We build automation for structural-steel shops, and want a cantilever welding robot on a 12 m floor rail for one-off frames that nobody has time to program by hand. Three customers have bays waiting, so the first units must ship this year; after that we expect 40 a year, to order.

1. Work: MIG/MAG welding of frames up to 10 m long, 2.5 m wide and 1.5 m high, lying on 400 mm stands beside the rail. The torch must reach the top, both long sides and both ends.
2. It finds the part and its seams itself, without teaching.
3. Welding at 450 A for six minutes in ten, with 1.2 mm wire and at least 150 kg of it on board.
4. Tool face to ISO 9409-1-63-4-M6. Torch and sensors may weigh 6 kg, centred 150 mm from that face.
5. From one end of its travel to the other in 25 s.
6. Room in the bay: 16 m along the rail and 7 m across it (the arm's own reach apart), and 8 m under the crane.
7. Floor: 300 mm of reinforced concrete, which may be drilled. Total mass at most 12 t.
8. Delivery: no single lift longer than 7 m or heavier than 3 t.
9. Supply: 3 x 380 V, 63 A. Gas and 6 bar air are at the bay.
10. One seated operator watches the arc from no more than 6 m, wherever it burns, and is shielded from its glare.
11. Emergency stops at the operator's place and at both ends of the rail. Nothing may drop when power fails. The customer supplies the fence, which must be able to stop the machine.
12. Works cost at most 150,000 euros a unit. We can't pay for tooling that 40 units a year won't earn back.

The designer's answer:

**Reaching round a big frame**

On its stands the highest part tops out at 1.9 m, and its lowest seam is at 0.4 m. With the torch at 45°, the wrist sits about 0.5 m out and 0.5 m up from the seam.

The simplest layout fixes a six-axis arm to the beam, over the part's middle. From a shoulder at 2.2 m, the way over the part's edge and down to the lowest side seam is 1.29 + 1.12 = 2.4 m. That means a much larger arm on the end of a cantilever. A cross slide puts a smaller arm above either edge instead.

A fixed height fails too. The folded arm needs its shoulder near 3 m to work on a 1.9 m top, and the wrist for the lowest seam is then 2.1 m below it. My arm's links, 820 mm and √(1,000² + 230²) = 1,026 mm, give 1.85 m. So I add a vertical ram. That makes nine axes: X 10.1 m, Y 2.4 m, Z 1.7 m and six in the inverted arm.

A desk at the middle of the rail would be 6.9 m from the far corner of a part. The operator therefore rides on the carriage, about 5 m from the arc. Controller, power source and wire drum ride too, which keeps their leads short.

**Hanging it all off one side**

At full reach, saddle, ram and arm (about 1.13 t) hang 4.2 m out from the column's middle. The beam is a welded S355 box, 500 mm square with 10 mm walls. Over the 3.34 m from its seat, 11.1 kN bends it by FL³/3EI = 0.84 mm; a 400 mm box would give 1.7 mm. A closed box also resists the twist from the ram, which hangs 623 mm to one side. The column's lean adds a little over 1 mm more, and the seam sensor has to correct it.

The rails stand 1,060 mm apart. With estimated masses, moments about the front one give the uplift at the rear: (1,130 × 3.68 + 1,360 × 1.36 − 1,050 × 1.78 − 2,520 × 0.53) × 9.81 / 1.06 = 26 kN. Without the 1,050 kg counterweight it would be 43 kN. The front rail carries about 85 kN on five size 45 blocks, or 17 kN each if shared evenly, against their 77 kN rating. Chemical anchors hold the bed down at 24 feet.

The bed is two halves of 200 x 200 x 6 hollow section, bolted and dowelled at the middle, where a length of each rail and of the rack bridges the joint. A cast bed would need a huge pattern, and milling 6 m frames needs a large portal mill. Instead, pads are set level in a jig on the stress-relieved frame, welded, and ground by 0.5 mm. Beam, column and ram get their seats the same way. This is the main choice the cost aim makes.

**Three slides, one pinion**

A 10 m screw would sag and whip, so X runs on rack and pinion. For 40 machines a year I want one pinion drawing for all three slides: module 4, 22 teeth, 42 mm wide, hobbed and case-hardened 16MnCr5, on bought hardened racks.

- **X:** moving 6 t at 1 m/s² takes 6 kN plus drag; the drive is rated at 10.2 kN. That is 10.2 × 44 mm = 449 N m, from a gearbox rated at 600.
- **Z:** ram and arm weigh 6.6 kN, or 291 N m at the pinion before any acceleration. The next smaller gearbox frame gives only 290, so I take the 142 frame with 540. The drive's rated 11 kN uses 484.
- **Y:** it needs little more than 1 kN plus drag. It shares Z's frame size and is rated at 8.8 kN.

A 12 mm key on the 40 mm output shaft would bear at about 240 MPa at X's rated torque. DIN 5480 splines bring even the 968 N m peak down to 81 MPa. A heavy washer and an M16 bolt clamp each pinion to its shaft's collar.

At full speed the carriage holds about 990 J, including the motor's rotor. Four 430 J buffers at each end take it once the drive is off. One still pushing at 22 kN would add 1,540 J over their 70 mm, which is too much, so the end switches must cut it first; the distance for that has to be worked out.

**The arm**

Base, turret and upper arm are ductile iron, because their flexing is multiplied by the whole reach. Elbow, fork and wrist are A356, where weight loads J2 and J3. All are sand-cast and machined: patterns pay at this volume, dies don't. The forearm tube is turned from 6061-T6.

With the arm stretched out level and 6 kg on the flange, using estimated link masses:

- **J1:** 160 kg m² at 5 rad/s² takes 800 N m of 890. The tilting moment on its bearing is 1.3 kN m of 2.45.
- **J2:** (65 × 0.41 + 36 × 0.9 + 25 × 1.4 + 6 × 2.15) × 9.81 = 1,050 N m of 1,225.
- **J3:** about 250 N m of 322.
- **J4:** 18 N m of 50 from the payload, with the wrist bent.
- **J5:** 6 × 9.81 × 0.305 = 18 N m of 26, before the wrist's own weight.
- **J6:** about 3 N m of 25, for a load 50 mm off its axis.

J4 and J6 are hollow, so the 21 mm torch cable runs through the forearm and through the 26 mm bore of the J6 tube. The 120 mm² welding cable ends at the feeder on the elbow and hangs outside the arm in a bight. The arm's leads and hoses climb the column, follow the beam and pass two energy chains into the ram. Six leads then plug into a box on the arm's base, and three hoses part at a coupling on the ram's hatch, so the arm comes off with its harness. The wire conduit hangs free from a balancer and a jib.

**Building and servicing it**

Level and join the bed, fit the racks and the front rail against their datum pins, set the rear rail parallel, and slide on the blocks before the last pair of rails. Then come carriage, column, beam, counterweight, saddle and ram. The arm is built on the floor and hung on two dowels and four M16 screws. A pump oils the X blocks; racks and the Y and Z blocks are greased by hand.

**Against the brief**

1. Reach: J1 travels 10.1 m by 2.4 m over a 10 m by 2.5 m part, and the arm has to cover the rest. Poses at the lowest seams have yet to be worked out, and are then to be tested. With the elbow folded, the wrist can hit the ram, so the control must block that zone.
2. Finding seams: a scanning camera on the turret and a laser sensor at the torch are fitted; to be tested. With the ram right up, the camera hangs 1.08 m above a part's 1.9 m top and 2.58 m above its lowest seam, so I take one for 1.0 to 2.6 m; one for 2 to 4 m would miss the top.
3. Welding: met by the power source, 500 A at 60 % duty, and by the 250 kg drum. The 500 A torch's duty is to be tested.
4. Tool face and 6 kg: the face is met. J5 isn't proved yet: the payload leaves 8 of its 26 N m for the wrist's own weight, which must be added to the sum; to be tested with the real wrist mass.
5. End to end: met, 10.1 m at 500 mm/s takes about 21 s. The X motor then turns at 3,038 rpm, just over its rated 3,000; held to that, it still takes about 21 s.
6. Room: met, 13.9 m along, 6.4 m across (with the Y chain's loop at its furthest) and 7.0 m high.
7. Mass: 6 t on the rails and about 4 t of bed make the 10 t that I book, which is under 12 t; to be weighed. On the floor, 26 kN of uplift at two rear feet is about 3.3 kN for each M16 anchor if shared evenly; their pull-out is still to be calculated for its concrete.
8. Lifts: met, the longest is a 6.0 m bed half of about 1.3 t, and even column and carriage plate together weigh only about 1.6 t.
9. Supply: met at 450 A and 36.5 V, where the power source takes 40 × (450 × 36.5) / (500 × 39) = 34 A, and with the controller's 23 A that makes 57 of 63 A. At their full ratings the power source and the controller take 40 + 23 = 63 A, which leaves nothing for the transformer's losses, so the source must be capped at 450 A.
10. Operator: the distance is met, with √(4,833² + 951² + 1,520²) mm = 5.2 m to the far side's lowest seam when J1 is abreast of it, and the screen covers every line from the eyes to the arc; the sight of every arc and the way up to the seat are missed. The seat is at 1,020 mm, which puts a tall operator's eyes at about 1,020 + 900 = 1,920 mm, and no arc burns above 1,900 mm. The screen ends 2,095 mm above the shop floor; at 1,795 mm, a tall operator would look over it at arcs above about 1.3 m on the part's far side. A flat screen would also leave some of the nearer arcs in sight past its side, so a pane on each side of the desk runs back to 62 mm ahead of the seat's middle and 490 mm beside it. A line past its edge meets the part's near side, 2,333 mm ahead, only 2,333 / 62 × 490 = 18,400 mm away to the side, far from any arc. The panes' tint for watching a 450 A arc from 5 m is to be tested; until then, the operator needs a welding helmet. Skin must stay covered, since some light gets in under the table. An arc on the far side of a tall part shows only through the frame; a weld camera at the torch, within its 6 kg, must bring it to the desk. Its view of the arc and its lead's way through wrist and chains have to be worked out. The deck is 497 mm up and needs a step. It must be fixed to the deck, outside the chain tray, since the carriage would leave a loose one behind, and the railing, which closes that side, needs a gate there. The stool leaves only 110 mm in front of the railing, so stool, gate and step have to be laid out together.
11. Stops: met, on desk, cabinet and pendant and at both bed ends, with terminals for the fence. The two at the bed's ends are foot-operated and sit on its front. On its back, the operator's deck would overhang the left one by 160 mm near that end of travel, and the X chain's loop would hang 185 mm out past the right one; on the front, the deck stays 0.2 m behind their buttons. They are 0.6 m and 1.1 m past the ends of a 10 m part, but the arm can swing over them, so the fence must keep people out while it runs by itself, and needs stops of its own outside both ends. That nothing may drop is not yet met: every motor has a spring brake, but the ram hangs on one alone; its holding is to be tested. A second spring-applied brake, acting on the ram itself, must stop and hold the estimated 6.6 kN with a margin, without motor or gearbox. Its kind, its place between saddle and ram and its stopping distance have to be worked out.
12. Cost: not costed; quotes for bought units, castings with their patterns, and shop work must be added up before release. Ground pads on welded frames, one pinion for three slides, sand castings and catalogue drives serve it. Whether the first units can ship this year depends on the suppliers' lead times, which must be asked for now.

Two more risks remain. X's 22 kN peak puts 22,000 / (40 × 4) × 4.27 = 587 MPa on the tooth roots, which the rack can bear only as a rare emergency stop, so the control must limit the drive's force in normal running. And the angle gearboxes must be ordered with the full 540 N m, which I have taken from in-line units of that frame.

**Open points**

The model that follows still lacks:

- before release: the ram's second brake, the deck's own step and gate, and the weld camera

design.py (build123d, millimetres) builds the pieces and their assembly, and ends with product, the parts list, where each made piece names the folder of its shop programs. Its other words: bodies: what moves as one, the first standing still; joins: how the copies of a body hold; joints: a tree, each at 0 in the pose drawn; couples: gears, screws, belts and cables; cables: drawn only; order: each copy with the way it comes from, and how far; show: about six seconds of the product at work; stands: false if it is held, hung or bolted down; mounted: what a wall, door or bench holds; yearly: how many are made in a year; spec: the ratings, loads, sizes and flows of such a product; drives: what moves each axis; tools: tool points with their payload. Part 1 of 8:

FILE: design.py
"""Nine-axis cantilever welding robot: floor rail (X), cross slide (Y), ram (Z) and an inverted six-axis arm."""
import functools
import math
from bisect import bisect
from collections import defaultdict, namedtuple
from contextlib import contextmanager
from itertools import accumulate

from build123d import *


X, Y, Z, ORIGIN = Vector(1, 0, 0), Vector(0, 1, 0), Vector(0, 0, 1), Vector(0, 0, 0)
SIDES = (-1, 1)
CUT = Mode.SUBTRACT

Screws = namedtuple("Screws", "kind d length grip heads up sink", defaults=[0])  # grip: what lies between head and thread; sink: counterbore
Seat = namedtuple("Seat", "floor up d depth fit", defaults=[False])  # a milled face or bore; d: its diameter, the two sides of a flat, or the sides and corner radius of a pocket; fit: H7, with a lead-in
Pins = namedtuple("Pins", "d length heads up")  # dowels; heads: their middles, in the joint face; up: from the piece that grips them to the one that slips on
Bore = namedtuple("Bore", "mouth way d depth thread reamed", defaults=[0, False])  # a hole drilled in a jig; thread: how deep it is tapped
Tube = namedtuple("Tube", "w h wall r")


def grid(xs, ys, zs):
    return [Vector(x, y, z) for x in xs for y in ys for z in zs]


def both(half, middle=0):
    return (middle - half, middle + half)


def row(count, pitch, middle=0):
    return [middle + (k - (count - 1) / 2) * pitch for k in range(count)]


def rectangle(us, vs, r=0):
    return [(us[0], vs[0], r), (us[1], vs[0], r), (us[1], vs[1], r), (us[0], vs[1], r)]


def facing(point, up, x=None):
    return Location(Plane(origin=point, z_dir=up, x_dir=x or (Y if abs(Vector(up).X) > 0.9 else X)))


def bolt_circle(centre, up, d, count, start=0):
    return [(facing(centre, up) * Rot(0, 0, start + 360 * k / count) * Pos(d / 2, 0, 0)).position for k in range(count)]


def moved(screws, *places):
    """The same screws as another piece sees them."""
    up = (places[0] * facing(ORIGIN, screws.up)).z_axis.direction
    return screws._replace(heads=[(place * Pos(head)).position for place in places for head in screws.heads], up=up)


# ---- Materials and finishes
S235, S355, DC01, IRON, A356, ALU = "mild steel S235", "structural steel S355", "steel DC01", "ductile iron", "aluminium A356", "aluminium 6061-T6"
GEAR_STEEL, C45 = "case-hardening steel 16MnCr5", "steel C45"
WHITE, RED, TEAL, BLACK = "#e9e9eb paint", "#e8402a paint", "#62bfb0 paint", "#161616 paint"
GREY, DARK, CREAM, CRIMSON, STEEL = "#b4b4b6 paint", "#38383a paint", "#d2d2cc paint", "#cf1f28 paint", "bright steel"

# ---- Screws: ISO 261 pitches, ISO 273 clearance holes, heads of ISO 4762 (class 12.9), ISO 7380 and ISO 4017 (10.9)
# All are set with thread-locker, except the levelling screws, and the earth screws, which have serrated washers
PITCH = {3: 0.5, 4: 0.7, 5: 0.8, 6: 1, 8: 1.25, 10: 1.5, 12: 1.75, 16: 2, 20: 2.5, 24: 3}
CLEARANCE = {3: 3.4, 4: 4.5, 5: 5.5, 6: 6.6, 8: 9, 10: 11, 12: 13.5, 16: 17.5, 20: 22, 24: 26}
CAP_HEAD = {3: 5.5, 4: 7, 5: 8.5, 6: 10, 8: 13, 10: 16, 12: 18, 16: 24, 20: 30}
COUNTERBORE = {4: 8, 5: 10, 6: 11, 8: 14, 10: 18, 12: 20}
BUTTON_HEAD = {4: (7.6, 2.2), 5: (9.5, 2.75), 6: (10.5, 3.3), 8: (14, 4.4)}
HEX_HEAD = {6: (10, 4), 16: (24, 10), 20: (30, 12.5), 24: (36, 15)}
NUT_H, RING_NUT_H, FINE_PITCH = {6: 5.2, 20: 18}, 6, 1.5
STANDARD = {"Cap screw": "ISO4762", "Button screw": "ISO7380", "Hexagon bolt": "ISO4017"}
CAP, BUTTON, HEX = STANDARD
DRILL_POINT = 0.3  # length of a 118 degree point, in diameters
JACK_THREAD = 8  # tapped holes that hold a piece on the mill
RIVET_NUT, SET_SCREWS = (9, 12), {4: 5, 6: 8}  # hole and length; ISO 4026 lengths
WASHER_M8, WASHER_M16 = (8.4, 16, 1.6), (17, 30, 3)  # ISO 7089
EARTH_WASHER = (6.4, 11, 0.7)  # DIN 6798 A
END_WASHER = (5.5, 18, 2)  # ISO 7094
PINION_WASHER = (17, 45, 6)  # DIN 6340
LARGE_PIN, DOWEL, TOOL_PIN, PIN_GRIP, PIN_PLAY, BREAK_OUT = (12, 40), (8, 20), (6, 12), 0.02, 0.08, 2  # ISO 8734, m6; one hole is reamed under size (P7), the other over by what two jigs may differ; a drill's way past the far face
GREASE_PLUG, MARK = (8, 6), (4, 4)  # thread and length; the two holes of a joint that take the mastering gauge at its zero
SQUEEZE, GLUE_GAP, GROMMET_L, LUG_T = 0.4, 0.1, 10, 1.5  # oversize of rubber seals and grommets; play of a bonded tube
SWITCH_L, SWITCH_TAIL, SWITCH_GAP, SWITCH_WAY = 50, 14, 2.5, 26  # barrel and tail, gap to the cam, hole for the socket spanner
SWITCH_BRACKET, SWITCH_OUT = (48, 40, 12), 29
PRESS = 0.03  # interference of pressed hubs, on the diameter
SNUG = 0.01  # k6: bearing seats, and shafts whose hubs go on warm and have a key or set screw
RUN = 0.05  # running clearance inside bought units, a side
LEAD_IN, KEY_PLAY = 0.5, 0.3
PLUG_CAP, PLUG_DEPTH = 3, 10
THIN, SHEET = 2, 3  # the two gauges of covers and ducts
DRAFT, STOCK, CORE_PRINT = 2, 3, 30  # castings: degrees, machining stock, length of a core's seat

# ---- Profile rail guides (ISO 12090-1, flanged blocks)
Guide = namedtuple("Guide", "w h waist sink screw screw_length pitch top gap block_w body flange length steel along across thread")
GUIDE_45 = Guide(45, 38, 33, 17, 12, 35, 105, 60, 9.5, 120, 86, 22, 139, 97, 80, 100, 12)
GUIDE_35 = Guide(34, 29, 25, 12, 8, 30, 80, 48, 7.5, 100, 68, 17, 112, 80, 62, 82, 10)
# Bed, column, beam and ram are too large for the mills: they are stress-relieved and straightened, their seats and flanges are set level in a jig and welded on, and are then ground
SEAT_STOCK, DATUM_PIN, DATUM_H = 0.5, (8, 14), 5  # what is ground off a seat or flange; the pins that rails and racks are pushed against, and how far they stand out
POCKET_R, LAND = 8, 1  # the corners of milled pockets; how deep a plate is faced where a bridge bears on it
BLOCK_SEAT, SHOULDER_H = (130, 101, POCKET_R), 2  # the pocket of a size 35 block; on the leading rail one wall is its datum shoulder

# ---- Racks (bought, induction-hardened and ground) and pinions (case-hardened, 60 HRC), module 4, 20 degrees, the same on all three slides
MODULE, PINION_TEETH, PINION_W, ROOT_FILLET = 4, 22, 42, 2
RACK_TEETH, LONG_RACK_TEETH, RACK_SIDE, BACKLASH = 157, 237, 40, 0.12
PINION_R = MODULE * PINION_TEETH / 2
RACK_PITCH = math.pi * MODULE
RACK_L, LONG_RACK_L = RACK_TEETH * RACK_PITCH, LONG_RACK_TEETH * RACK_PITCH
RACK_BACK, RACK_SCREW_PITCH, RACK_SINK = MODULE - RACK_SIDE, 207, 8.6
PAD_BACK = 2 * MODULE  # a rack's pad ends this far behind the pitch line, so that the pinion takes the whole face
PINION_SHAFT, SPLINE_MODULE, SPLINE_TEETH, SPLINE_L, SPLINE_PLAY = 40, 2, 18, 28, 0.04  # DIN 5480 40 x 2 x 30 x 18, centred on its inside diameter; the play is across a tooth
PINION_BORE, SPLINE_CLEAR = PINION_SHAFT - 2 * SPLINE_MODULE, 0.2 * SPLINE_MODULE
PINION_RECESS, CLAMP_GAP = 48, 1  # the recess takes washer and bolt; the shaft ends short of its floor, so that the washer clamps the pinion
KEYS = {8: (3, 1.2), 14: (5, 2), 19: (6, 2.5), 22: (6, 2.5), 35: (10, 3)}  # DIN 6885: shaft, key width, height above the shaft

# ---- Servo motors: flange face at z = 0, shaft up; each has a spring brake and an absolute encoder behind its stator
Motor = namedtuple("Motor", "side flange pcd screw spigot shaft reach stator brake encoder")
MOTOR_180 = Motor(180, 18, 200, 12, 114.3, 35, 55, 150, 42, 36)
MOTOR_130_LONG = Motor(130, 12, 145, 8, 110, 22, 55, 185, 45, 35)
MOTOR_130 = Motor(130, 12, 145, 8, 110, 22, 55, 112, 36, 30)
MOTOR_100 = Motor(100, 10, 115, 8, 95, 19, 50, 92, 30, 28)
MOTOR_60 = Motor(60, 8, 70, 5, 50, 14, 30, 80, 34, 26)
MOTOR_40 = Motor(40, 5, 46, 4, 30, 8, 30, 56, 24, 18)
SPIGOT_H = 3

# ---- Planetary gearboxes of the slides: flange face at z = 0, output up; motor: where its flange sits; shoulder: where the pinion sits
Gearbox = namedtuple("Gearbox", "side flange pcd screw spigot neck shoulder length motor size")
CARRIER_GAP = 21  # the input hub ends this far short of the flange face, or in an angle gearbox of the output axis
SUN_D, NOSE_D, NOSE_GAP = 24, 60, 4  # the nose carries the outer bearing close behind the pinion
OUTPUT_COLLAR = (48, 3)
GEARBOX_X = Gearbox(270, 16, 240, 12, 130, 42, 83.5, 90, facing((0, 0, -90), Z, -Y), MOTOR_180)
GEARBOX_Y = Gearbox(142, 12, 165, 10, 130, 25, 117, 230, facing((105, 0, -155), -X, -Z), MOTOR_130)
GEARBOX_Z = GEARBOX_Y._replace(shoulder=35.5, neck=19, size=MOTOR_130_LONG)

# ---- Energy chains: origin in the middle of the loop, which points to +x. The run that lies in its tray and the run that travels are drawn as two pieces
Chain = namedtuple("Chain", "w h r link travelling lying tail")
CHAIN_WALL = 5


def rail_datum(g, length):
    return Pins(*DATUM_PIN, grid(row(math.ceil(length / 1000), 1000), [-(g.w + DATUM_PIN[0]) / 2], [0]), Z)


def rack_datum(length=RACK_L):
    return Pins(*DATUM_PIN, grid(both(length / 2 - 250, length / 2), [RACK_BACK - DATUM_PIN[0] / 2], [0]), Z)


def together(*sets):
    return sets[0]._replace(heads=[head for s in sets for head in s.heads])


def right_half(s):
    return s._replace(heads=[head for head in s.heads if head.X > 0])


def rail_screws(g, length):
    return Screws(CAP, g.screw, g.screw_length, g.h - g.sink, grid(row(int((length - 60) / g.pitch) + 1, g.pitch), [0], [g.h - g.sink]), Z, g.sink)


def rack_screws(length=RACK_L):
    grip = RACK_SIDE - RACK_SINK
    return Screws(CAP, 8, 40, grip, grid(row(int(length / RACK_SCREW_PITCH) + 1, RACK_SCREW_PITCH, length / 2), [RACK_BACK + 13], [grip]), Z, RACK_SINK)


def block_screws(g, length, grip, sink=0):
    return Screws(CAP, g.thread, length, grip, grid(both(g.along / 2), both(g.across / 2), [g.top + grip]), Z, sink)


def block_seat(rail, up, across, shoulder):
    """The pocket for the block that stands on this spot of a rail; shoulder: the side, along across, whose wall the block lies against, or 0."""
    long, wide, r = BLOCK_SEAT
    floor = rail + up * GUIDE_35.top - across * (shoulder * (wide - GUIDE_35.block_w) / 2)
    return Seat(floor, -up, (wide, long, r) if across == Y else (long, wide, r), SHOULDER_H)


def land(x, up, ys, z, high):
    """The faced pocket under a bar that spans ys."""
    margin = 12
    return Seat(Vector(x, sum(ys) / 2, z), up, (ys[1] - ys[0] + 2 * margin, high + 2 * margin, POCKET_R), LAND)


def motor_screws(m):
    return Screws(CAP, m.screw, {4: 10, 5: 16, 8: 25, 12: 35}[m.screw], m.flange, bolt_circle((0, 0, -m.flange), Z, m.pcd, 4, 45), -Z)


def power_plug(m):
    return Vector(0.68 * m.side, 0, 0.2 * m.side - m.stator)


def encoder_plug(m):
    return Vector(0.56 * m.side, 0, -m.stator - m.brake - m.encoder / 2)


def gearbox_screws(g):
    return Screws(CAP, g.screw, 30, g.flange, bolt_circle((0, 0, -g.flange), Z, g.pcd, 4, 20 if g is GEARBOX_X else 45), -Z)


def pinion_bolt(g):
    """In the output shaft's centre hole (DIN 332 D), tightened to 100 N m."""
    return Screws(HEX, 16, 35, PINION_WASHER[2] + CLAMP_GAP, [Z * (g.shoulder + SPLINE_L + PINION_WASHER[2])], Z)


def earth_screws(up, *spots):
    """One for each conductor, on a spot that is masked from the paint."""
    grip = LUG_T + EARTH_WASHER[2]
    return Screws(BUTTON, 6, 10, grip, [Vector(at) + up * grip for at in spots], up)


def tight_holes(pins, depth, grip=PIN_GRIP):
    return [Bore(spot, -pins.up, pins.d - grip, depth + BREAK_OUT, reamed=True) for spot in pins.heads]


def slip_holes(pins, depth):
    return [Bore(spot, pins.up, pins.d + PIN_PLAY, depth + BREAK_OUT, reamed=True) for spot in pins.heads]


def grease_ports(mouths, way, wall):
    """Inlet and outlet of a gear chamber."""
    return [Bore(mouth, way, GREASE_PLUG[0], wall + BREAK_OUT, 2 * GREASE_PLUG[1]) for mouth in mouths]


def zero_mark(mouth, way):
    return Bore(Vector(mouth), way, *MARK)


def chain_floor(c):
    """The face that the lying run rests on."""
    return -c.r - 4 - SHEET


def loop_screws(c):
    return Screws(BUTTON, 6, 16, SHEET + CHAIN_WALL, grid([30 - c.travelling], both(c.w / 2 - 20), [c.r + SHEET]), Z)


def run_screws(c):
    return Screws(BUTTON, 6, 16, 2 * SHEET, grid([30 - c.lying], both(c.w / 2 - 8), [chain_floor(c) + SHEET]), Z)


X_GEARBOX = "planetary gearbox, flange type 180, 28 to 1, 600 N m, splined shaft DIN 5480 W40"
Y_GEARBOX = "angle planetary gearbox 142, long shaft, 50 to 1, 540 N m, splined shaft DIN 5480 W40"
Z_GEARBOX = "angle planetary gearbox 142, 50 to 1, 540 N m, splined shaft DIN 5480 W40"

# ---- Bed: two welded halves, bolted and dowelled together at x = 0, where a length of each rail and of the rack bridges the joint
HALF_L = 5990
BAY = HALF_L / 2  # one length of deck sheet or guard
HALVES, BAYS, STATIONS = row(2, HALF_L), row(4, BAY), row(12, 1000)
SIDE_BEAM, BED_HALF_W, BED_BOTTOM = Tube(200, 200, 6, 12), 600, 45  # wall
BED_TOP, BED_INSIDE = BED_BOTTOM + SIDE_BEAM.h, BED_HALF_W - SIDE_BEAM.w
CROSS_MEMBER = Tube(120, 120, 5, 10)
JOINT_PLATE_T, JOINT_PLATE_H = 20, 170
JOINT_BOLTS = Screws(HEX, 20, 65, 2 * JOINT_PLATE_T, grid([JOINT_PLATE_T], row(3, 345), both(45)), X)
JOINT_PIN = Pins(*LARGE_PIN, [Y * 345], -X)  # each half carries one, and takes the other's
JOINT_PLATE_HOLES = tight_holes(JOINT_PIN, JOINT_PLATE_T) + slip_holes(moved(JOINT_PIN, Rot(0, 0, 180)), JOINT_PLATE_T)
X_PAD_T, PAD_EDGE, REAR_PAD_IN = 19.5, 613, 455  # ground from 20 after welding
X_PAD_TOP, X_RAIL_Y, X_RACK_Y = BED_TOP + X_PAD_T, 530, -327
X_RAIL_L, X_RACK_LENGTHS = 3990, (LONG_RACK_L, RACK_L, RACK_L, RACK_L, LONG_RACK_L)
X_RAILS = row(3, X_RAIL_L)
X_RACKS = [Pos(x, X_RACK_Y, X_PAD_TOP) for x in accumulate(X_RACK_LENGTHS[:-1], initial=-sum(X_RACK_LENGTHS) / 2)]  # butted in step
X_RACK_SCREWS = [moved(rack_screws(length), place) for length, place in zip(X_RACK_LENGTHS, X_RACKS)]
X_DATUM = together(moved(rail_datum(GUIDE_45, X_RAIL_L), *[Pos(x, -X_RAIL_Y, X_PAD_TOP) for x in X_RAILS]), *[moved(rack_datum(length), place) for length, place in zip(X_RACK_LENGTHS, X_RACKS)])
FRONT_PAD_HOLES = tight_holes(right_half(X_DATUM), X_PAD_T)
GUARD_TOP, GUARD_FOOT = 400, 243
EDGE_TRIM = ((-441, -419), 2)
GUARD_BEND = 6
FRONT_GUARD = [(-421, GUARD_TOP), (-540, GUARD_TOP), (-PAD_EDGE - THIN, 372), (-PAD_EDGE - THIN, GUARD_FOOT)]
REAR_GUARD = [(PAD_EDGE + THIN, GUARD_FOOT), (PAD_EDGE + THIN, 378), (590, GUARD_TOP), (500, GUARD_TOP)]
SHIELD_Y, SHIELD_FOOT, SHIELD_TOP = 464, 498, 341
FRONT_SHIELD = [(-SHIELD_FOOT, X_PAD_TOP), (-SHIELD_Y, X_PAD_TOP), (-SHIELD_Y, SHIELD_TOP - THIN), (-335, SHIELD_TOP - THIN)]
REAR_SHIELD = [(SHIELD_Y, SHIELD_TOP), (SHIELD_Y, X_PAD_TOP), (SHIELD_FOOT, X_PAD_TOP)]
GUARD_SCREWS = {side: Screws(BUTTON, 6, 12, THIN, grid(row(3, 1300), [side * (PAD_EDGE + THIN)], [BED_TOP + X_PAD_T / 2]), Y * side) for side in SIDES}
SHIELD_SCREWS = {side: Screws(BUTTON, 6, 12, THIN, grid(row(3, 1300), [side * 484], [X_PAD_TOP + THIN]), Z) for side in SIDES}
DECK_Y = (-322, 450)
DECK_SCREWS = Screws(BUTTON, 5, 8, THIN, grid([0], (-240, 370), [BED_TOP + THIN]), Z)
DECK_SLOT = 20
END_PLATE_T, X_CAM = 20, (150, 60, 10)  # they take the buffers and trip the switches
X_CAM_Z = BED_TOP + 2 * THIN
BED_EARTH = earth_screws(Y, (2900, SIDE_BEAM.w / 2, -30))
KICK_STOP, KICK_STOP_X = (80, 80, 55), 2830  # emergency stops at both ends of the bed's front, clear of deck and chain; from the side beam's middle
KICK_STOP_SCREWS = Screws(BUTTON, 6, 10, 4, grid(both(50), [0], [4]), Z)
END_OUTLINE = [(-755, 0), (617, 0), (617, 379), (591, 402), (500, 402), (500, 340), (-372, 340), (-421, 402), (-541, 402), (-617, 373), (-617, 217), (-755, 147, 60)]
END_COVER_SCREWS = Screws(BUTTON, 6, 8, THIN, grid([END_PLATE_T + THIN], both(360), (60, 300)), X)
FOOT_L, FOOT_Y, FOOT_T, SOLE_T = 326, (-112, 338), 20, 20  # y from the bed's side face
FOOT_ROWS, SOCKET_WAY = (-55, 300), 40  # a foot runs under both webs of the side beam, and is jacked and held down on both sides of it
JACK_SCREWS = Screws(HEX, 20, 45, SOLE_T + 45 - BED_BOTTOM, grid(both(110), FOOT_ROWS, [SOLE_T + 45]), Z)
HOLD_DOWN = Screws(HEX, 16, 45, BED_BOTTOM + WASHER_M16[2] - SOLE_T, grid([0], FOOT_ROWS, [BED_BOTTOM + WASHER_M16[2]]), Z)
ANCHOR_HOLES, ANCHOR_D = grid(both(55), FOOT_ROWS, [0]), 18
FOOT_COVER = [(-1, 137), (-85, 137), (-122, 100), (-122, 2)]
FOOT_WING = [(-116, 2), (-1, 2), (-1, 134), (-84, 134), (-116, 102)]
FOOT_COVER_SCREWS = [Screws(BUTTON, 6, 12, THIN, grid([side * (FOOT_L / 2 + THIN)], [-85], [BED_BOTTOM - FOOT_T / 2]), X * side) for side in SIDES]
X_TRAY_L, X_TRAY_W, X_TRAY_H, X_TRAY_Y, X_TRAY_Z = 2960, 200, 90, 800, 212
X_TRAYS, TRAY_ARM = row(3, X_TRAY_L, 1240), Tube(50, 50, 4, 8)
TRAY_ARM_L = X_TRAY_Y + X_TRAY_W / 2 - BED_HALF_W
TRAY_ARMS = row(2, 2000)
X_TRAY_SCREWS = Screws(BUTTON, 6, 12, SHEET, grid(TRAY_ARMS, both(84), [SHEET]), Z)
X_CHAIN = Chain(140, 65, 214, 125, 2720, 3020, 20)
X_LOOP = Pos(3090, X_TRAY_Y, X_TRAY_Z + SHEET - chain_floor(X_CHAIN))
SUPPLY_BOX, SUPPLY_AT = (120, 150, 80), facing((-220, X_TRAY_Y, X_TRAY_Z), -Z)
SUPPLY_SCREWS = Screws(BUTTON, 6, 12, SHEET, grid([0], both(50), [-SHEET]), -Z)
RATING_PLATE = (100, 60, 1)

# ---- Carriage and column: origin under the column's middle, on top of the carriage plate
CARRIAGE_X, RISER_T, RISER_SINK, PLATE_T = 345, 24.5, 5, 30  # the risers lie in milled pockets, and are ground until all blocks bear alike
PLATE_TOP = X_PAD_TOP + GUIDE_45.top + RISER_T - RISER_SINK + PLATE_T
CARRIAGE = Pos(CARRIAGE_X, 0, PLATE_TOP)
PLATE_X, PLATE_HALF_W, PLATE_WINDOW = (-1250, 470), 595, rectangle(both(240), both(320), 60)
X_BLOCKS, OIL_HOLE_X = (-1000, -350, -115, 115, 350), 100
X_BLOCK_SCREWS = moved(block_screws(GUIDE_45, 55, RISER_T - RISER_SINK + PLATE_T - 13, 13), *[Pos(p) for p in grid(X_BLOCKS, both(X_RAIL_Y), [X_PAD_TOP - PLATE_TOP])])
RISER_SEATS = [Seat(spot, -Z, (140, 122, POCKET_R), RISER_SINK) for spot in grid(X_BLOCKS, both(X_RAIL_Y), [RISER_SINK - PLATE_T])]
STRIKER, STRIKER_ARCH, X_SWITCH_Y = (20, 620, 85), (100, 20), -25  # the arch passes over the cam
X_BUFFER, X_BUFFERS = (80, 100), grid([0], (*both(268), *both(154)), [-44])  # four at each end, close to the side beams, with room to bulge
STRIKERS = [x - side * 40 for side, x in zip(SIDES, PLATE_X)]
X_SWITCHES = [Vector(x - side * (STRIKER[0] / 2 + SWITCH_OUT), X_SWITCH_Y, X_CAM_Z + X_CAM[2] + SWITCH_GAP + SWITCH_L - PLATE_TOP) for side, x in zip(SIDES, STRIKERS)]
X_DRIVE_AT, DRIVE_DISC_D, DRIVE_DISC_T = Vector(-770, X_RACK_Y + PINION_R, 0), 350, 15
X_DRIVE = facing(X_DRIVE_AT + Z * DRIVE_DISC_T, -Z)
DRIVE_DISC_SCREWS = Screws(CAP, 12, 35, DRIVE_DISC_T, bolt_circle((0, 0, DRIVE_DISC_T), Z, 310, 4, 45), Z)
WALL, FLANGE_T, HEAD_T = 10, 24.5, 39.5  # the flanges of column, beam and ram are ground from 25 and 40 after welding
COLUMN_HALF, COLUMN_FRONT, COLUMN_REAR, HEAD_FRONT = 298, -386, 397, -837
KNEE_Z, HEAD_Z = 2976 - PLATE_TOP, 3961 - PLATE_TOP
COLUMN_INSIDE = both(COLUMN_HALF - WALL)
COLUMN_FLANGE = rectangle(both(450), (-415, 425), 20)
COLUMN_BOLTS = Screws(HEX, 24, 50, FLANGE_T, grid(both(390), (-300, -150, -70, 80, 160, 240), [FLANGE_T]), Z)
COLUMN_RIBS, RIB_T, RIB_WINDOW = (900, 1750, 2550), 8, rectangle(both(200), both(290), 80)
GUSSET_T, GUSSET_EYE = 20, 46
FOOT_GUSSET, FOOT_GUSSETS = [(0, 0), (138, 0), (138, 130), (72, 645), (0, 645)], {-1: (-366, 5, 377), 1: (-366, 377)}
LEAD_PORT_D, SMALL_PORT_D, CABLE_PORT_D, SIDE_PORT_D = 22, 60, 100, 190
COLUMN_EARTH = earth_screws(X, *grid([COLUMN_HALF], [60], (490, 520)))
MAINS_PORT, SIDE_PORT = Vector(-110, COLUMN_REAR, 243), Vector(COLUMN_HALF, 265, 660)
DECK_PORT = Vector(-COLUMN_HALF, -80, 150)
HEAD_PLATE, HEAD_WINDOW = rectangle(both(350), (-865, 430), 15), rectangle(both(240), (-740, 330), 60)
SEAT_BOLTS = Screws(HEX, 20, 70, HEAD_T, grid(both(320), (-745, -545, -345, -140, 60, 260), [HEAD_T]), Z)
CHAIN_ARM_AT = (CARRIAGE.inverse() * X_LOOP * Pos(30 - X_CHAIN.travelling, 0, X_CHAIN.r)).position
PUMP_AT, PUMP = Vector(-525, -250, 0), (120, 280, 75)
PUMP_SCREWS = Screws(BUTTON, 6, 12, 3, grid([0], both(PUMP[1] / 2 + 10), [3]), Z)
CLEANER_AT, CLEANER_SHELF, CLEANER_SHELF_T = Vector(0, COLUMN_FRONT, 718), (150, 155, 90), 8  # on the shelf, at the wall; the shelf's width, reach and drop
CLEANER_FOOT_T, CLEANER_HALF, CLEANER_Y, CLEANER_H, AIR_MOTOR_Y, CUTTER_Z = 8, 55, (-150, -62), 356, -200, 316
CLEANER_GUARD, CLEANER_GUARD_Z = ((-92, 28), (-328, -246)), (122, 286)
DRIP_TRAY = [(-72, 66, (-272, -185)), (10, 89, (-302, -158))]  # floor and rim: z, half width, y
CLEANER_PORT = CLEANER_AT + Z * 90
CLEANER_SHELF_SCREWS = Screws(CAP, 8, 20, CLEANER_SHELF_T, grid(both(55), [-CLEANER_SHELF_T], (-42, -72)), -Y)
CLEANER_SCREWS = Screws(CAP, 6, 16, CLEANER_FOOT_T, grid(both(65), (-138, -38), [CLEANER_FOOT_T]), Z)
DRIVE_DISC_JACKS = bolt_circle(ORIGIN, Z, 200, 4, 65)
DRIVE_DISC_SEATS = [Seat(ORIGIN, Z, GEARBOX_X.spigot, DRIVE_DISC_T, True)]
DRIVE_DISC_PINS = Pins(*LARGE_PIN, grid(both(155), [0], [0]), Z)  # they keep the pinion in mesh
COLUMN_PINS, SEAT_PINS = Pins(*LARGE_PIN, [Vector(-390, -225, 0), Vector(390, 30, 0)], Z), Pins(*LARGE_PIN, [Vector(-320, -645, 0), Vector(320, 160, 0)], Z)
DRIVE_DISC_HOLES, COLUMN_FLANGE_HOLES = slip_holes(DRIVE_DISC_PINS, DRIVE_DISC_T), slip_holes(COLUMN_PINS, FLANGE_T)
CARRIAGE_PLATE_HOLES = tight_holes(COLUMN_PINS, PLATE_T) + tight_holes(moved(DRIVE_DISC_PINS, Pos(X_DRIVE_AT)), PLATE_T)
COLUMN_HEAD_HOLES, BEAM_SEAT_HOLES = tight_holes(SEAT_PINS, HEAD_T), slip_holes(SEAT_PINS, HEAD_T)

# ---- Equipment shelf: origin on its top, at the column's right wall
SHELF, SHELF_L, SHELF_TUBE, FRAME = Pos(COLUMN_HALF, 0, 853 - PLATE_TOP), 1460, Tube(40, 80, 3, 6), Tube(40, 40, 3, 6)
SHELF_RUNS, SHELF_TIES = (-230, 330), (260, 760, 1440)
STAND_X, STAND_H = (880, 1440), 508
STAND_BAR_L = SHELF_RUNS[1] - SHELF_RUNS[0] - FRAME.w
BRACKET_H = SHELF.position.Z - SHEET - SHELF_TUBE.h - FLANGE_T
SHELF_BRACKET = [(0, 0), (138, 0), (138, 90), (330, BRACKET_H - 30), (330, BRACKET_H), (0, BRACKET_H)]
CABINET_AT, CABINET, CABINET_LEGS, CABINET_SEAM = Vector(395, 0, 0), (510, 450, 895), 92, 433
SIGNAL_SOCKETS = grid([CABINET[0] / 2 + 20], [-70], row(3, 60, 680)) + grid([CABINET[0] / 2 + 20], row(3, 60, 70), (730, 790, 850))
SERVO_SOCKETS = grid([CABINET[0] / 2 + 45], row(4, 70, 15), (480, 550))  # power below, encoder above
CABINET_FOOT_T, CABINET_STOP = 4, Vector(-210, -CABINET[1] / 2, 830)
CABINET_SCREWS = Screws(BUTTON, 6, 16, CABINET_FOOT_T + SHEET, grid(both(180), both(190), [CABINET_FOOT_T]), Z)
TRANSFORMER_AT, TRANSFORMER = Vector(1160, 15, 0), (500, 540, 450)
TRANSFORMER_SCREWS = Screws(BUTTON, 6, 12, SHEET, grid(both(200), both(180), [-SHEET]), -Z)
SOURCE_AT, SOURCE_W = Vector(1045, 30, STAND_H + SHEET), 275
SOURCE_SIDE = [(-300, 15, 15), (300, 15, 15), (300, 525, 40), (-255, 525, 40), (-300, 350)]
SOURCE_SOCKETS = grid(row(5, 50), [314], [90]) + grid(both(25, -75), [314], [160])  # fieldbus, feeder, torch, work, mains, water out and back
SOURCE_SCREWS = Screws(BUTTON, 6, 12, SHEET, grid(both(100), both(220), [-SHEET]), -Z)
STOP_HOLE = 22.5  # IEC 60947-5-1 panel hole

# ---- Operator's deck: origin on the carriage plate's plane, under the deck's middle line
OPERATOR, DECK_HALF = Pos(-1574, 0, 0), 490
BEARER, BEARER_X = Tube(70, 80, 6, 12), (-DECK_HALF, 525)
BEARERS = [Pos(0, y, BEARER.h / 2) for y in (-300, 50, 400)]
BEARER_BOLTS = Screws(CAP, 12, 30, BEARER.wall, grid((360, 505), [0], [BEARER.wall - BEARER.h / 2]), Z)
KEY_HOLE = 23  # lets a screw and its key through
FLOOR_Y, FLOOR_Z = (-440, 845), BEARER.h + FRAME.h + SHEET
POST_X, POST_Y, POST_H, TABLE_REAR = both(DECK_HALF - FRAME.w / 2), (-420, 220), 675, 335
RAILING, RAILING_Y, RAILING_H = Tube(30, 30, 2, 4), 830, 700
LEG_X, LEG_Y, LEG_H, RUNG_Z = both(230), (460, 690), 520, 150  # the operator's stool, of the railing's tube
SCREEN_BAR, SCREEN_Z, PANE_T = Tube(30, 30, 3, 6), (1140 - PLATE_TOP, 2095 - PLATE_TOP), 4
SCREEN_Y = FLOOR_Y[0] - SCREEN_BAR.w / 2
PANE_SCREWS = Screws(BUTTON, 6, 16, PANE_T + THIN, grid(row(3, 420), [-PANE_T - THIN], both((SCREEN_Z[1] - SCREEN_Z[0] - SCREEN_BAR.h) / 2)), -Y)
PANE = Pos(0, FLOOR_Y[0] - SCREEN_BAR.w, sum(SCREEN_Z) / 2)
SIDE_PANE_Y, SIDE_PANE_ROWS = (SCREEN_Y, 500), row(3, 400, sum(SCREEN_Z) / 2)  # a pane on each side, from the screen's stile to a post behind the table; the heights of its screws
SIDE_PANES = [facing((side * DECK_HALF, sum(SIDE_PANE_Y) / 2, sum(SCREEN_Z) / 2), X * side) for side in SIDES]
SIDE_PANE_SCREWS = Screws(BUTTON, 6, 12, PANE_T, grid(both((SIDE_PANE_Y[1] - SIDE_PANE_Y[0]) / 2), row(3, 400), [PANE_T]), Z)
SIDE_BAR_END = SIDE_PANE_Y[1] + SCREEN_BAR.w / 2
CONSOLE, CONSOLE_HALF, CONSOLE_Y, CONSOLE_FLOOR, CONSOLE_H, CONSOLE_LIP = Pos(0, 0, FLOOR_Z), 375, (-290, 260), 200, 710, 32
KNEE_ROOM_Y, KNEE_ROOM_Z, TABLE_GAP = 105, (90, 590), 3  # the console's sides are cut away for the knees; its play in the table's window
CONSOLE_PORT = Vector(290, -60, CONSOLE_FLOOR)
CONSOLE_FEET = Screws(BUTTON, 6, 16, 2 * SHEET, grid(both(CONSOLE_HALF - 20), (-220, 160), [SHEET]), Z)
DESK_SCREWS = Screws(BUTTON, 6, 12, THIN, grid(both(CONSOLE_HALF - 20), both(220, sum(CONSOLE_Y) / 2), [CONSOLE_H + THIN]), Z)
DESK_REAR, DESK_TOP = 330, CONSOLE_H + THIN
DESK_BUTTONS, DESK_STOP = grid(row(3, 55, 120), [-10], [DESK_TOP]), Vector(290, -80, DESK_TOP)
KEYBOARD_AT, TRACKBALL_AT, PC_AT = Vector(10, 170, DESK_TOP), Vector(-300, 175, DESK_TOP), Vector(0, -130, CONSOLE_FLOOR + THIN)
PENDANT, PENDANT_AT, PENDANT_PORT = (280, 180, 45), Vector(40, -170, DESK_TOP), Vector(270, -170, DESK_TOP)
UNDER_SCREWS = Screws(BUTTON, 6, 16, THIN, grid(both(150), [0], [-THIN]), -Z)

# ---- Wire drum and its stand
DRUM_AT, DRUM_D, DRUM_H, DRUM_FLOOR, HOOD_H = Vector(-765, 255, 0), 510, 795, 40, 330
BOOSTER_H, COUPLING_H = 360, 135
SPACER, HOOP_ARC = (20, 4), 358
DRUM_PAN_T, DRUM_RING_D, DRUM_RING_Z, DRUM_RING_H = 6, 540, (205, 240), 35
DRUM_SCREWS = Screws(CAP, 8, 55, DRUM_FLOOR, bolt_circle((0, 0, DRUM_FLOOR), Z, 400, 4, 45), Z)

# ---- Beam: origin on its centre line, over the column's middle
BEAM_HALF, BEAM_Y = 250, (-4658, 885)
BEAM = CARRIAGE * Pos(0, 0, HEAD_Z + 2 * HEAD_T + BEAM_HALF)
BEAM_INSIDE = both(BEAM_HALF - WALL)
BEAM_RIBS, BEAM_WINDOW = (-3700, -2750, -1700, -845, 380), rectangle(both(170), both(170), 70)
NOSE_T = 10
NOSE_SCREWS = Screws(BUTTON, 8, 20, NOSE_T, grid(both(205), [-NOSE_T], both(205)), -Y)
HATCHES, HATCH_D, HATCH_HOLE = (191, -1111), 330, 250
HATCH_SCREWS = Screws(BUTTON, 6, 12, SHEET, bolt_circle((0, 0, SHEET), Z, 292, 4, 45), Z)
RISER_WINDOW = rectangle(both(170), (-620, 250), 70)  # the cables' way up from the column
SEAT_GUSSET, SEAT_GUSSETS = [(0, 0), (100, 0), (100, 170, 300), (52, 410), (0, 410)], row(4, 402, -242)
TAIL_FLANGE, TAIL_RIB, TAIL_RIBS = rectangle(both(420), both(270), 30), [(0, 0), (0, -340), (50, -340), (150, -110, 200), (150, 0)], row(3, 172)
TAIL_T = 25
TAIL_BOLTS = Screws(CAP, 20, 45, TAIL_T, grid((-385, -325, 325, 385), [0], (-230, -84, 84, 230)), -Y)
WEIGHT = Pos(0, BEAM_Y[1] + TAIL_T, 0)
WEIGHT_HALF, WEIGHT_DEPTH, WEIGHT_Z, WEIGHT_R, WEIGHT_FACE_T = 786, 672, (-405, 345), 30, 20
BALLAST = (1400, 560, 40)
LUG, LUG_EYE, LUG_AT = [(0, -75), (170, 15, 45), (0, 65)], (48, 0), grid([WEIGHT_HALF], (120, 550), [172])
OUTRIGGER, OUTRIGGER_L, OUTRIGGER_DISC = facing((-BEAM_HALF, -655, 165), -X), 545, (110, 8)
OUTRIGGER_SCREWS = Screws(BUTTON, 8, 20, OUTRIGGER_DISC[1], bolt_circle((0, 0, OUTRIGGER_DISC[1]), Z, 82, 4), Z)
BALANCER_AT = 475
BALANCER_STUD = Screws(CAP, 6, 10, 0, [Vector(BALANCER_AT, 0, -FRAME.h / 2)], -Z)
PAD_T = 9.5  # guide seats of beam and ram, ground from 10 after welding
Y_SEAT, Y_RAIL_L, Y_MIDDLE, Y_RAIL_Z, Y_RACK_Z = -BEAM_HALF - PAD_T, 3600, -2810, 150, 246
Y_RAILS = [facing((Y_SEAT, Y_MIDDLE, z), -X, -Y) for z in both(Y_RAIL_Z)]
Y_RACK_START = facing((Y_SEAT, -1100, Y_RACK_Z), -X, -Y)
LOWER_Y_DATUM, UPPER_Y_DATUM = (moved(rail_datum(GUIDE_35, Y_RAIL_L), rail) for rail in Y_RAILS)
UPPER_Y_DATUM = together(UPPER_Y_DATUM, moved(rack_datum(LONG_RACK_L), Y_RACK_START))
LOWER_Y_PAD_HOLES, UPPER_Y_PAD_HOLES = tight_holes(LOWER_Y_DATUM, PAD_T), tight_holes(UPPER_Y_DATUM, PAD_T)
Y_COVER_X, Y_COVER_Z, Y_POST_T, Y_POST_HALF = -365, (-272, 254), 20, 228
Y_COVER_LIP, Y_COVER_SLOT = 30, 4  # a channel on edge, which spans the guides alone; slots let it grow when warm
Y_POSTS = both(Y_RAIL_L / 2 + 20, Y_MIDDLE)
Y_COVER_SCREWS = Screws(BUTTON, 6, 12, THIN, grid([Y_COVER_X], [0], row(3, 200)), -X)
Y_BUFFER_X, Y_BUFFER_Z = -315, -60
Y_SWITCHES = grid([-BEAM_HALF - SWITCH_OUT], (-4300, -1080), [GUIDE_35.body / 2 + SWITCH_GAP + SWITCH_L - Y_RAIL_Z])  # they sense the lower blocks
Y_TRAY, Y_TRAY_HALF, Y_TRAY_H, TRAY_HOOD_L = (-4660, -2010), 85, 100, 400
Y_TRAY_SLOT = 3  # play along the beam at its screws
Y_TRAY_SCREWS = Screws(BUTTON, 6, 12, SHEET, grid(both(69), row(3, 1080, -3540), [SHEET]), Z)
TRAY_HOOD_SCREWS = [Screws(BUTTON, 6, 12, THIN, grid([side * (Y_TRAY_HALF + THIN)], both(140, Y_TRAY[1] - TRAY_HOOD_L / 2), [82]), X * side) for side in SIDES]
TRAY_PORT = rectangle(both(55), (-2230, -2040), 25)
Y_CHAIN = Chain(112, 65, 188, 100, 380, 2000, 20)
Y_LOOP = Pos(0, -4285, BEAM_HALF + SHEET - chain_floor(Y_CHAIN)) * Rot(0, 0, -90)
Y_RUN_SCREWS = moved(run_screws(Y_CHAIN), Pos(0, 0, -BEAM_HALF) * Y_LOOP)

# ---- Saddle: origin on the beam's centre line, abreast of the ram. Its inner plate runs behind the teal cover, its drive plate in front
RAM_Y, RAM_TUBE = -3608, Tube(300, 300, 8, 16)
RAM_HALF = RAM_TUBE.w / 2
SADDLE = BEAM * Pos(0, RAM_Y, 0)
SADDLE_T, BRIDGE_T, GEARBOX_PLATE_T = 25, 59, 24  # bridges and gearbox plate are ground on both faces, from 60 and 25
SADDLE_IN = Y_SEAT - GUIDE_35.top + SHOULDER_H
SADDLE_OUT = SADDLE_IN - SADDLE_T
DRIVE_IN = SADDLE_OUT - BRIDGE_T + 2 * LAND
BRIDGE_X = (DRIVE_IN - LAND, SADDLE_OUT + LAND)
DRIVE_OUT = DRIVE_IN - PLATE_T
Z_SEAT = DRIVE_OUT + SHOULDER_H - GUIDE_35.top
SADDLE_FRONT, SADDLE_FOOT, SADDLE_TOP, SADDLE_STEP, DRIVE_STEP, DRIVE_REAR = -292, -345, 420, 358, 366, 588
SADDLE_OUTLINE = [(SADDLE_FRONT, SADDLE_FOOT), (450, SADDLE_FOOT), (600, -240), (750, -240), (750, SADDLE_STEP), (250, SADDLE_STEP), (190, SADDLE_TOP), (SADDLE_FRONT, SADDLE_TOP)]
DRIVE_OUTLINE = [(-142, SADDLE_FOOT), (450, SADDLE_FOOT), (DRIVE_REAR, -240), (DRIVE_REAR, DRIVE_STEP, 40), (148, DRIVE_STEP), (148, SADDLE_TOP), (-142, SADDLE_TOP)]
CHEEK_Y = (SADDLE_FRONT, -170)
Y_BLOCKS, Z_BLOCKS, Z_RAIL_Y, BLOCK_SINK = (-42, 678), (-270, 340), 85, 11
Y_BLOCK_SEATS = [block_seat(spot, -X, Z, spot.Z > 0) for spot in grid([Y_SEAT], Y_BLOCKS, both(Y_RAIL_Z))]
Z_BLOCK_SEATS = [block_seat(spot, X, Y, spot.Y < 0) for spot in grid([Z_SEAT], both(Z_RAIL_Y), Z_BLOCKS)]
Y_BLOCK_SCREWS = moved(block_screws(GUIDE_35, 25, SADDLE_T - SHOULDER_H - BLOCK_SINK, BLOCK_SINK), *[facing(p, -X, -Y) for p in grid([Y_SEAT], Y_BLOCKS, both(Y_RAIL_Z))])
Z_BLOCK_PLACES = [facing(p, X, Z) for p in grid([Z_SEAT], both(Z_RAIL_Y), Z_BLOCKS)]
Z_BLOCK_SCREWS = moved(block_screws(GUIDE_35, 30, PLATE_T - SHOULDER_H - BLOCK_SINK, BLOCK_SINK), *Z_BLOCK_PLACES)
BRIDGE_Z, BRIDGE_H, LONG_BRIDGE_Y = both(312), 60, (195, 425)
LONG_BRIDGE_BOLTS = Screws(CAP, 16, 110, BRIDGE_X[1] - DRIVE_OUT, grid([DRIVE_OUT], row(3, 80, 310), [0]), -X)
SHORT_BRIDGE_BOLTS = LONG_BRIDGE_BOLTS._replace(heads=grid([DRIVE_OUT], row(2, 56, -231), [0]))
AT_BRIDGES = [Pos(0, 0, z) for z in BRIDGE_Z]
BRUSH, BRUSH_SCREWS = (14, 30, 480), Screws(CAP, 10, 40, PLATE_T, grid([DRIVE_OUT], [sum(CHEEK_Y) / 2], row(3, BRIDGE_Z[1] / 2)), -X)  # the brush behind the cheek sweeps the teal cover
Y_DRIVE = facing((DRIVE_OUT, 505, Y_RACK_Z + PINION_R), X, -Z)
Z_RACK_Y, STOOL_H, STOOL_Y, STOOL_HALF = 186, 59.5, (300, 400), 80
STOOL_FOOT = DRIVE_OUT + LAND
Z_DRIVE = facing((STOOL_FOOT - STOOL_H - GEARBOX_PLATE_T, Z_RACK_Y + PINION_R, 150), X, -Z)
STOOL_TOP = Z_DRIVE.position.X + GEARBOX_PLATE_T
STOOL_BOLTS = Screws(CAP, 12, 110, STOOL_FOOT - Z_DRIVE.position.X, grid([Z_DRIVE.position.X], both(28, sum(STOOL_Y) / 2), both(58, Z_DRIVE.position.Z)), -X)
Z_GEARBOX_PLATE_SEATS = [Seat(Z_DRIVE.position + X * GEARBOX_PLATE_T, -X, GEARBOX_Z.spigot, GEARBOX_PLATE_T, True)]
DRIVE_PLATE_SEATS = [Seat(Y_DRIVE.position + X * PLATE_T, -X, GEARBOX_Y.spigot, PLATE_T, True)]
SADDLE_LANDS = [land(BRIDGE_X[1], -X, ys, z, BRIDGE_H) for ys in (LONG_BRIDGE_Y, CHEEK_Y) for z in BRIDGE_Z]
DRIVE_PLATE_LANDS, CHEEK_LANDS = ([land(BRIDGE_X[0], X, ys, z, BRIDGE_H) for z in BRIDGE_Z] for ys in (LONG_BRIDGE_Y, CHEEK_Y))
DRIVE_PLATE_LANDS += [land(STOOL_FOOT, -X, STOOL_Y, Z_DRIVE.position.Z, 2 * STOOL_HALF)]
LONG_BRIDGE_PINS, SHORT_BRIDGE_PIN = (Pins(*LARGE_PIN, grid(BRIDGE_X[1:], ys, [0]), -X) for ys in (both(40, sum(LONG_BRIDGE_Y) / 2), [sum(CHEEK_Y) / 2]))
SADDLE_PINS = moved(together(LONG_BRIDGE_PINS, SHORT_BRIDGE_PIN), *AT_BRIDGES)
DRIVE_PLATE_PINS = Pins(*LARGE_PIN, grid(BRIDGE_X[:1], [LONG_BRIDGE_PINS.heads[0].Y], BRIDGE_Z), X)
STOOL_PINS, STOOL_TOP_PINS = (Pins(*LARGE_PIN, grid([x], [sum(STOOL_Y) / 2], both(62, Z_DRIVE.position.Z)), up) for x, up in ((STOOL_FOOT, -X), (STOOL_TOP, X)))  # they carry the ram's weight in shear
SADDLE_PLATE_HOLES, DRIVE_PLATE_HOLES = tight_holes(SADDLE_PINS, SADDLE_T), tight_holes(DRIVE_PLATE_PINS, PLATE_T) + tight_holes(STOOL_PINS, PLATE_T)

LONG_BRIDGE_HOLES, SHORT_BRIDGE_HOLES = slip_holes(LONG_BRIDGE_PINS, BRIDGE_T), slip_holes(SHORT_BRIDGE_PIN, BRIDGE_T)
Z_GEARBOX_STOOL_HOLES, Z_GEARBOX_PLATE_HOLES = slip_holes(STOOL_PINS, STOOL_H), tight_holes(STOOL_TOP_PINS, GEARBOX_PLATE_T)
STOP = (40, 60, 40)
STOP_SCREWS = Screws(CAP, 10, 40, 26, grid([0], both(17), [26]), Z, 14)
SADDLE_STOP = facing((DRIVE_OUT, 0, 0), -X, Z)
HOOD_X, HOOD_Y, HOOD_Z, HOOD_R = -847, (152, DRIVE_REAR + THIN), (-258, DRIVE_STEP + THIN), 40
HOOD_MOUTH = Z_RACK_Y + MODULE + 5  # the Z rack passes in front of it
HOOD_SCREWS = [Screws(BUTTON, 6, 12, THIN, grid([DRIVE_OUT + PLATE_T / 2], (270, 430), [HOOD_Z[1]]), Z), Screws(BUTTON, 6, 12, THIN, grid([DRIVE_OUT + PLATE_T / 2], [HOOD_Y[1]], (-170, 170)), Y)]
HOOD_PORT = Vector(DRIVE_OUT - 180, 350, HOOD_Z[1])
Z_CHAIN = Chain(126, 66, 183, 100, 1170, 640, 900)
Z_LOOP = facing((-537, -392, 1910), X, Z)
Z_RUN_SCREWS = moved(run_screws(Z_CHAIN), Pos(0, 0, -2 * SHEET))._replace(up=-Z, d=5, length=8, grip=SHEET)  # from behind the guide
POST_WEB, POST_BACK = Z_LOOP.position.X + Z_CHAIN.r + SHEET, -480
CHAIN_POST_Y, CHAIN_POST_Z, POST_EAR_TOP, POST_EAR_W = (-468, SADDLE_FRONT), (295, 800), 1320, 85
POST_SCREWS = Screws(BUTTON, 8, 20, SHEET, grid([DRIVE_IN - PLATE_T / 2], [SADDLE_FRONT - SHEET], (355, 400)), -Y)
DUCT_X, DUCT_Y, DUCT_TOP, DUCT_H = (POST_WEB, 110), (-440, -165), Y_LOOP.position.Z + Y_CHAIN.r + SHEET, 90
BRACE_T, DUCT_FOOT = 6, DUCT_TOP - DUCT_H
BRACE = [(DUCT_Y[0], DUCT_FOOT), (DUCT_Y[0], 500), (SADDLE_FRONT, 380), (-40, 380), (-40, SADDLE_TOP), (DUCT_Y[1], DUCT_FOOT)]
BRACE_SCREWS = Screws(BUTTON, 8, 20, BRACE_T, grid([SADDLE_IN + BRACE_T], (-260, -70), [400]), X)
DUCT_GUSSET = [(SADDLE_IN + BRACE_T, DUCT_FOOT), (SADDLE_IN + BRACE_T, 440), (DUCT_X[1] - 40, DUCT_FOOT)]
SADDLE_EARTH = earth_screws(X, *grid([SADDLE_IN], (0, 80), [400]))
Z_SWITCH = Vector(Z_SEAT + WASHER_M8[2] + 8 + SWITCH_GAP + SWITCH_L, 41, SADDLE_TOP + SWITCH_OUT)  # it stays inside the ram's cover
LEAD_TRAY_Y, LEAD_TRAY_W, LEAD_TRAY_Z = (-270, 560), 130, 372
LEAD_TRAY_SCREWS = Screws(BUTTON, 6, 12, SHEET, grid([SADDLE_IN + SHEET], (-120, 160, 440), [338]), X)
JIB_Y, JIB_FOOT, JIB_FOOT_T, JIB_SLEEVE, JIB_BAR = 595, (262, 356), 8, Tube(50, 50, 4.5, 8), Tube(30, 30, 2, 4)
JIB_X, JIB_SLEEVE_Z, JIB_MAST_Z, JIB_REACH = SADDLE_IN + JIB_FOOT_T + JIB_SLEEVE.w / 2, (270, 790), (680, 1190), 690
JIB_SCREWS = Screws(CAP, 8, 25, JIB_FOOT_T, grid([SADDLE_IN + JIB_FOOT_T], (640, 690), (285, 335)), X)
JIB_GUSSET, JIB_EYE = [(0, 0), (0, -90), (-90, 0)], (24, 45)

# ---- Ram: origin on its centre line, on the arm's mounting face
RAM_DROP = 630
RAM = SADDLE * Pos(Z_SEAT - PAD_T - RAM_HALF, 0, -RAM_DROP)
RAM_TOP, RAM_FLANGE, RAM_CAP_T, Z_STROKE = 3075, rectangle(both(180), both(180), 12), 10, 1700
RAM_SEAT, Z_RAIL_L, Z_MIDDLE = RAM_HALF + PAD_T, 2960, 1565
Z_RAILS = [facing((RAM_SEAT, y, Z_MIDDLE), X, Z) for y in both(Z_RAIL_Y)]
Z_RACK_START = facing((RAM_SEAT, Z_RACK_Y, 2640), X, -Z)
Z_DATUM = together(moved(rail_datum(GUIDE_35, Z_RAIL_L), Z_RAILS[0]), moved(rack_datum(), Z_RACK_START))
Z_PAD_HOLES = tight_holes(Z_DATUM, PAD_T)
RAM_STOPS = [facing((RAM_SEAT, 0, z), X, Z) for z in (RAM_DROP - 70, RAM_DROP + 70 + Z_STROKE)]
Z_CAMS = Screws(CAP, 8, 10, WASHER_M8[2], grid([RAM_SEAT + WASHER_M8[2]], [Z_SWITCH.Y], [RAM_DROP + Z_SWITCH.Z + z for z in (-11, Z_STROKE + 11)]), X)  # their heads trip the switch
RAM_EARTH = earth_screws(-Y, (-70, -RAM_HALF, 1505))
RAM_HATCH, RAM_HATCH_D, RAM_PORT = facing((-RAM_HALF, 25, 165), -X), 165, Vector(-44, -RAM_HALF, 1425)
RAM_HATCH_SCREWS = Screws(BUTTON, 6, 10, SHEET, bolt_circle((0, 0, SHEET), Z, 135, 4, 45), Z)
RAM_OUTLET = Vector(0, RAM_HALF, 260)  # for the leads to the arm's connector box, and the welding cable
JUNCTION = (66, 44, 30)  # the hose coupling comes out with the hatch, hoses and all
JUNCTION_SCREWS = Screws(BUTTON, 4, 12, SHEET, grid(both(24), [0], [SHEET]), Z)
Z_COVER_X, Z_COVER_Y, Z_COVERS = RAM_SEAT + 90, (-RAM_HALF - THIN, 180), ((85, 290), (1510, 3030))
Z_COVER_SCREWS = [Screws(BUTTON, 6, 8, THIN, grid([122], [Z_COVER_Y[0]], zs), -Y) for zs in ((120, 240), row(7, 240, 2278))]
GUIDE_X = (RAM.inverse() * SADDLE * Z_LOOP).position.X + chain_floor(Z_CHAIN) - SHEET
GUIDE_Y, GUIDE_Z, GUIDE_DEPTH = both(78, Z_LOOP.position.Y), (1880, 3048), 100
STRAP_Z, STRAP_H = (1800, 2973), 150
STRAP_SCREWS = Screws(BUTTON, 6, 12, SHEET, grid([GUIDE_X - 23], [-RAM_HALF - SHEET], both(50)), -Y)
STRAP_TIP_SCREWS = Screws(BUTTON, 5, 6, SHEET, grid([GUIDE_X - SHEET], [GUIDE_Y[0] + 55], both(50)), -X)
ELBOW_BOX_X, ELBOW_BOX_FOOT, ELBOW_BOX_NECK, ELBOW_BOX_R = (GUIDE_X, GUIDE_X + 122), 1325, (-280, 1530), 130
ENTRY_EAR_W, ENTRY_EAR_Z = 29, (ELBOW_BOX_FOOT, ELBOW_BOX_NECK[1])
ENTRY_EAR_SCREWS = Screws(BUTTON, 6, 12, SHEET, grid([GUIDE_X - 16], [-RAM_HALF - SHEET], both(70, sum(ENTRY_EAR_Z) / 2)), -Y)
LAMP_STEM_H, LENS_THREAD = 175, (30, 10)
LAMP_SCREWS = Screws(BUTTON, 6, 12, 4, grid(both(26), [0], [4]), Z)

# ---- Arm, drawn upright (x forward, z away from its mounting face) and hung upside down
INVERTED = facing(ORIGIN, -Z, -Y)
ARM = RAM * INVERTED
BASE_H, SHOULDER, UPPER_ARM_L, ELBOW_OFFSET, FOREARM_L = 185, Vector(170, 0, 250), 820, 230, 1000
LEAN_BACK, FOREARM_DIP = 50, 3
TURRET = ARM * Pos(0, 0, BASE_H)
ALONG_UPPER_ARM = Z.rotate(Axis.Y, -LEAN_BACK)
ELBOW = TURRET * Pos(SHOULDER + ALONG_UPPER_ARM * UPPER_ARM_L) * Rot(0, -FOREARM_DIP, 0)
WRIST = ELBOW * Pos(FOREARM_L, 0, ELBOW_OFFSET)

# ---- Reducers: the flange seats on z = 0, the output looks up; each has its own main bearing and lip seal
# Their flanges, the motors' and the gear case cover are bedded in liquid gasket, which is not drawn
Reducer = namedtuple("Reducer", "od flange pcd count screw body depth length out_d out_pcd out_screw in_d in_bore in_from hollow out_count")
REDUCER_1 = Reducer(250, 20, 230, 8, 10, 205, 8, 70, 170, 130, 12, 70, 50, -32, True, 8)
REDUCER_2 = Reducer(222, 18, 202, 12, 8, 180, 15, 50, 160, 120, 12, 40, 22, -35, False, 12)
REDUCER_3 = Reducer(160, 14, 144, 12, 6, 128, 12, 45, 110, 80, 10, 30, 19, -38, False, 10)
REDUCER_4 = Reducer(142, 8, 132, 8, 5, 114, 22, 24, 96, 62, 5, 45, 36, -44, True, 8)
REDUCER_5 = Reducer(80, 8, 72, 6, 4, 64, 8, 22, 50, 30, 4, 8, 0, -22, False, 6)
REDUCER_6 = Reducer(107, 8, 96, 8, 4, 86, 8, 22, 72, 58, 4, 38, 29, -22, True, 8)
J1_TUBE, J4_TUBE, J6_TUBE = (48, 1.5), (35, 1), (28, 1)  # slow tubes that keep the cables off the hollow input shafts
BEARING_6812, BEARING_6809, BEARING_6001 = (60, 78, 10), (45, 58, 7), (12, 28, 8)  # ISO 15
PILOT, RING_GRIP = 4, 0.02  # depth of an output's pilot; an N7 seat's hold on an outer ring


def case_screws(r):
    return Screws(CAP, r.screw, {4: 16, 5: 20, 6: 25, 8: 30, 10: 35}[r.screw], r.flange, bolt_circle((0, 0, r.flange), Z, r.pcd, r.count, 180 / r.count), Z)


def output_screws(r, length, grip, sink=0):
    return Screws(CAP, r.out_screw, length, grip, bolt_circle((0, 0, r.length + grip), Z, r.out_pcd, r.out_count, 180 / r.out_count), Z, sink)


def output_pin(r):
    """Clocks the link on the output."""
    return Pins(*DOWEL, [Vector(r.out_pcd / 2 - 15, 0, r.length)], Z)


# ---- Base
BASE_D, BASE_CUP_D, BASE_TOP, BASE_FOOT_T, BASE_FLOOR, NECK_HALF, NECK_Y = 350, 312, 181, 20, (95, 119), 105, 190
BASE_FOOT = rectangle(both(180), (-210, 180), 25)
BASE_BOLTS = Screws(CAP, 16, 40, 18, grid(both(160), both(160), [18]), Z)  # clear of the weld round the ram's tube
BASE_PINS = Pins(*LARGE_PIN, [Vector(side * 167, side * 118, 0) for side in SIDES], Z)
ARM_ADAPTER_HOLES, ARM_BASE_HOLES = tight_holes(moved(BASE_PINS, INVERTED), FLANGE_T), [*slip_holes(BASE_PINS, BASE_FOOT_T), zero_mark((169.5, 0, BASE_TOP - 10), -X)]
BASE_JACKS, BASE_WAY = bolt_circle((0, 0, BASE_FLOOR[0]), Z, 250, 4, 45), (Vector(0, NECK_Y, 55), -Y, 56, 45)
J1 = facing(ORIGIN, -Z)
J1_OUTPUT_SCREWS = moved(output_screws(REDUCER_1, 35, 18), Pos(0, 0, BASE_H) * J1)
J1_SEAL = (J1_TUBE[0], 62, 8)  # DIN 3760; it shuts the gear chamber round the cable tube
J1_SEAL_SEAT = Seat(Z * (BASE_FLOOR[1] - PILOT - J1_SEAL[2]), Z, J1_SEAL[1], J1_SEAL[2], True)
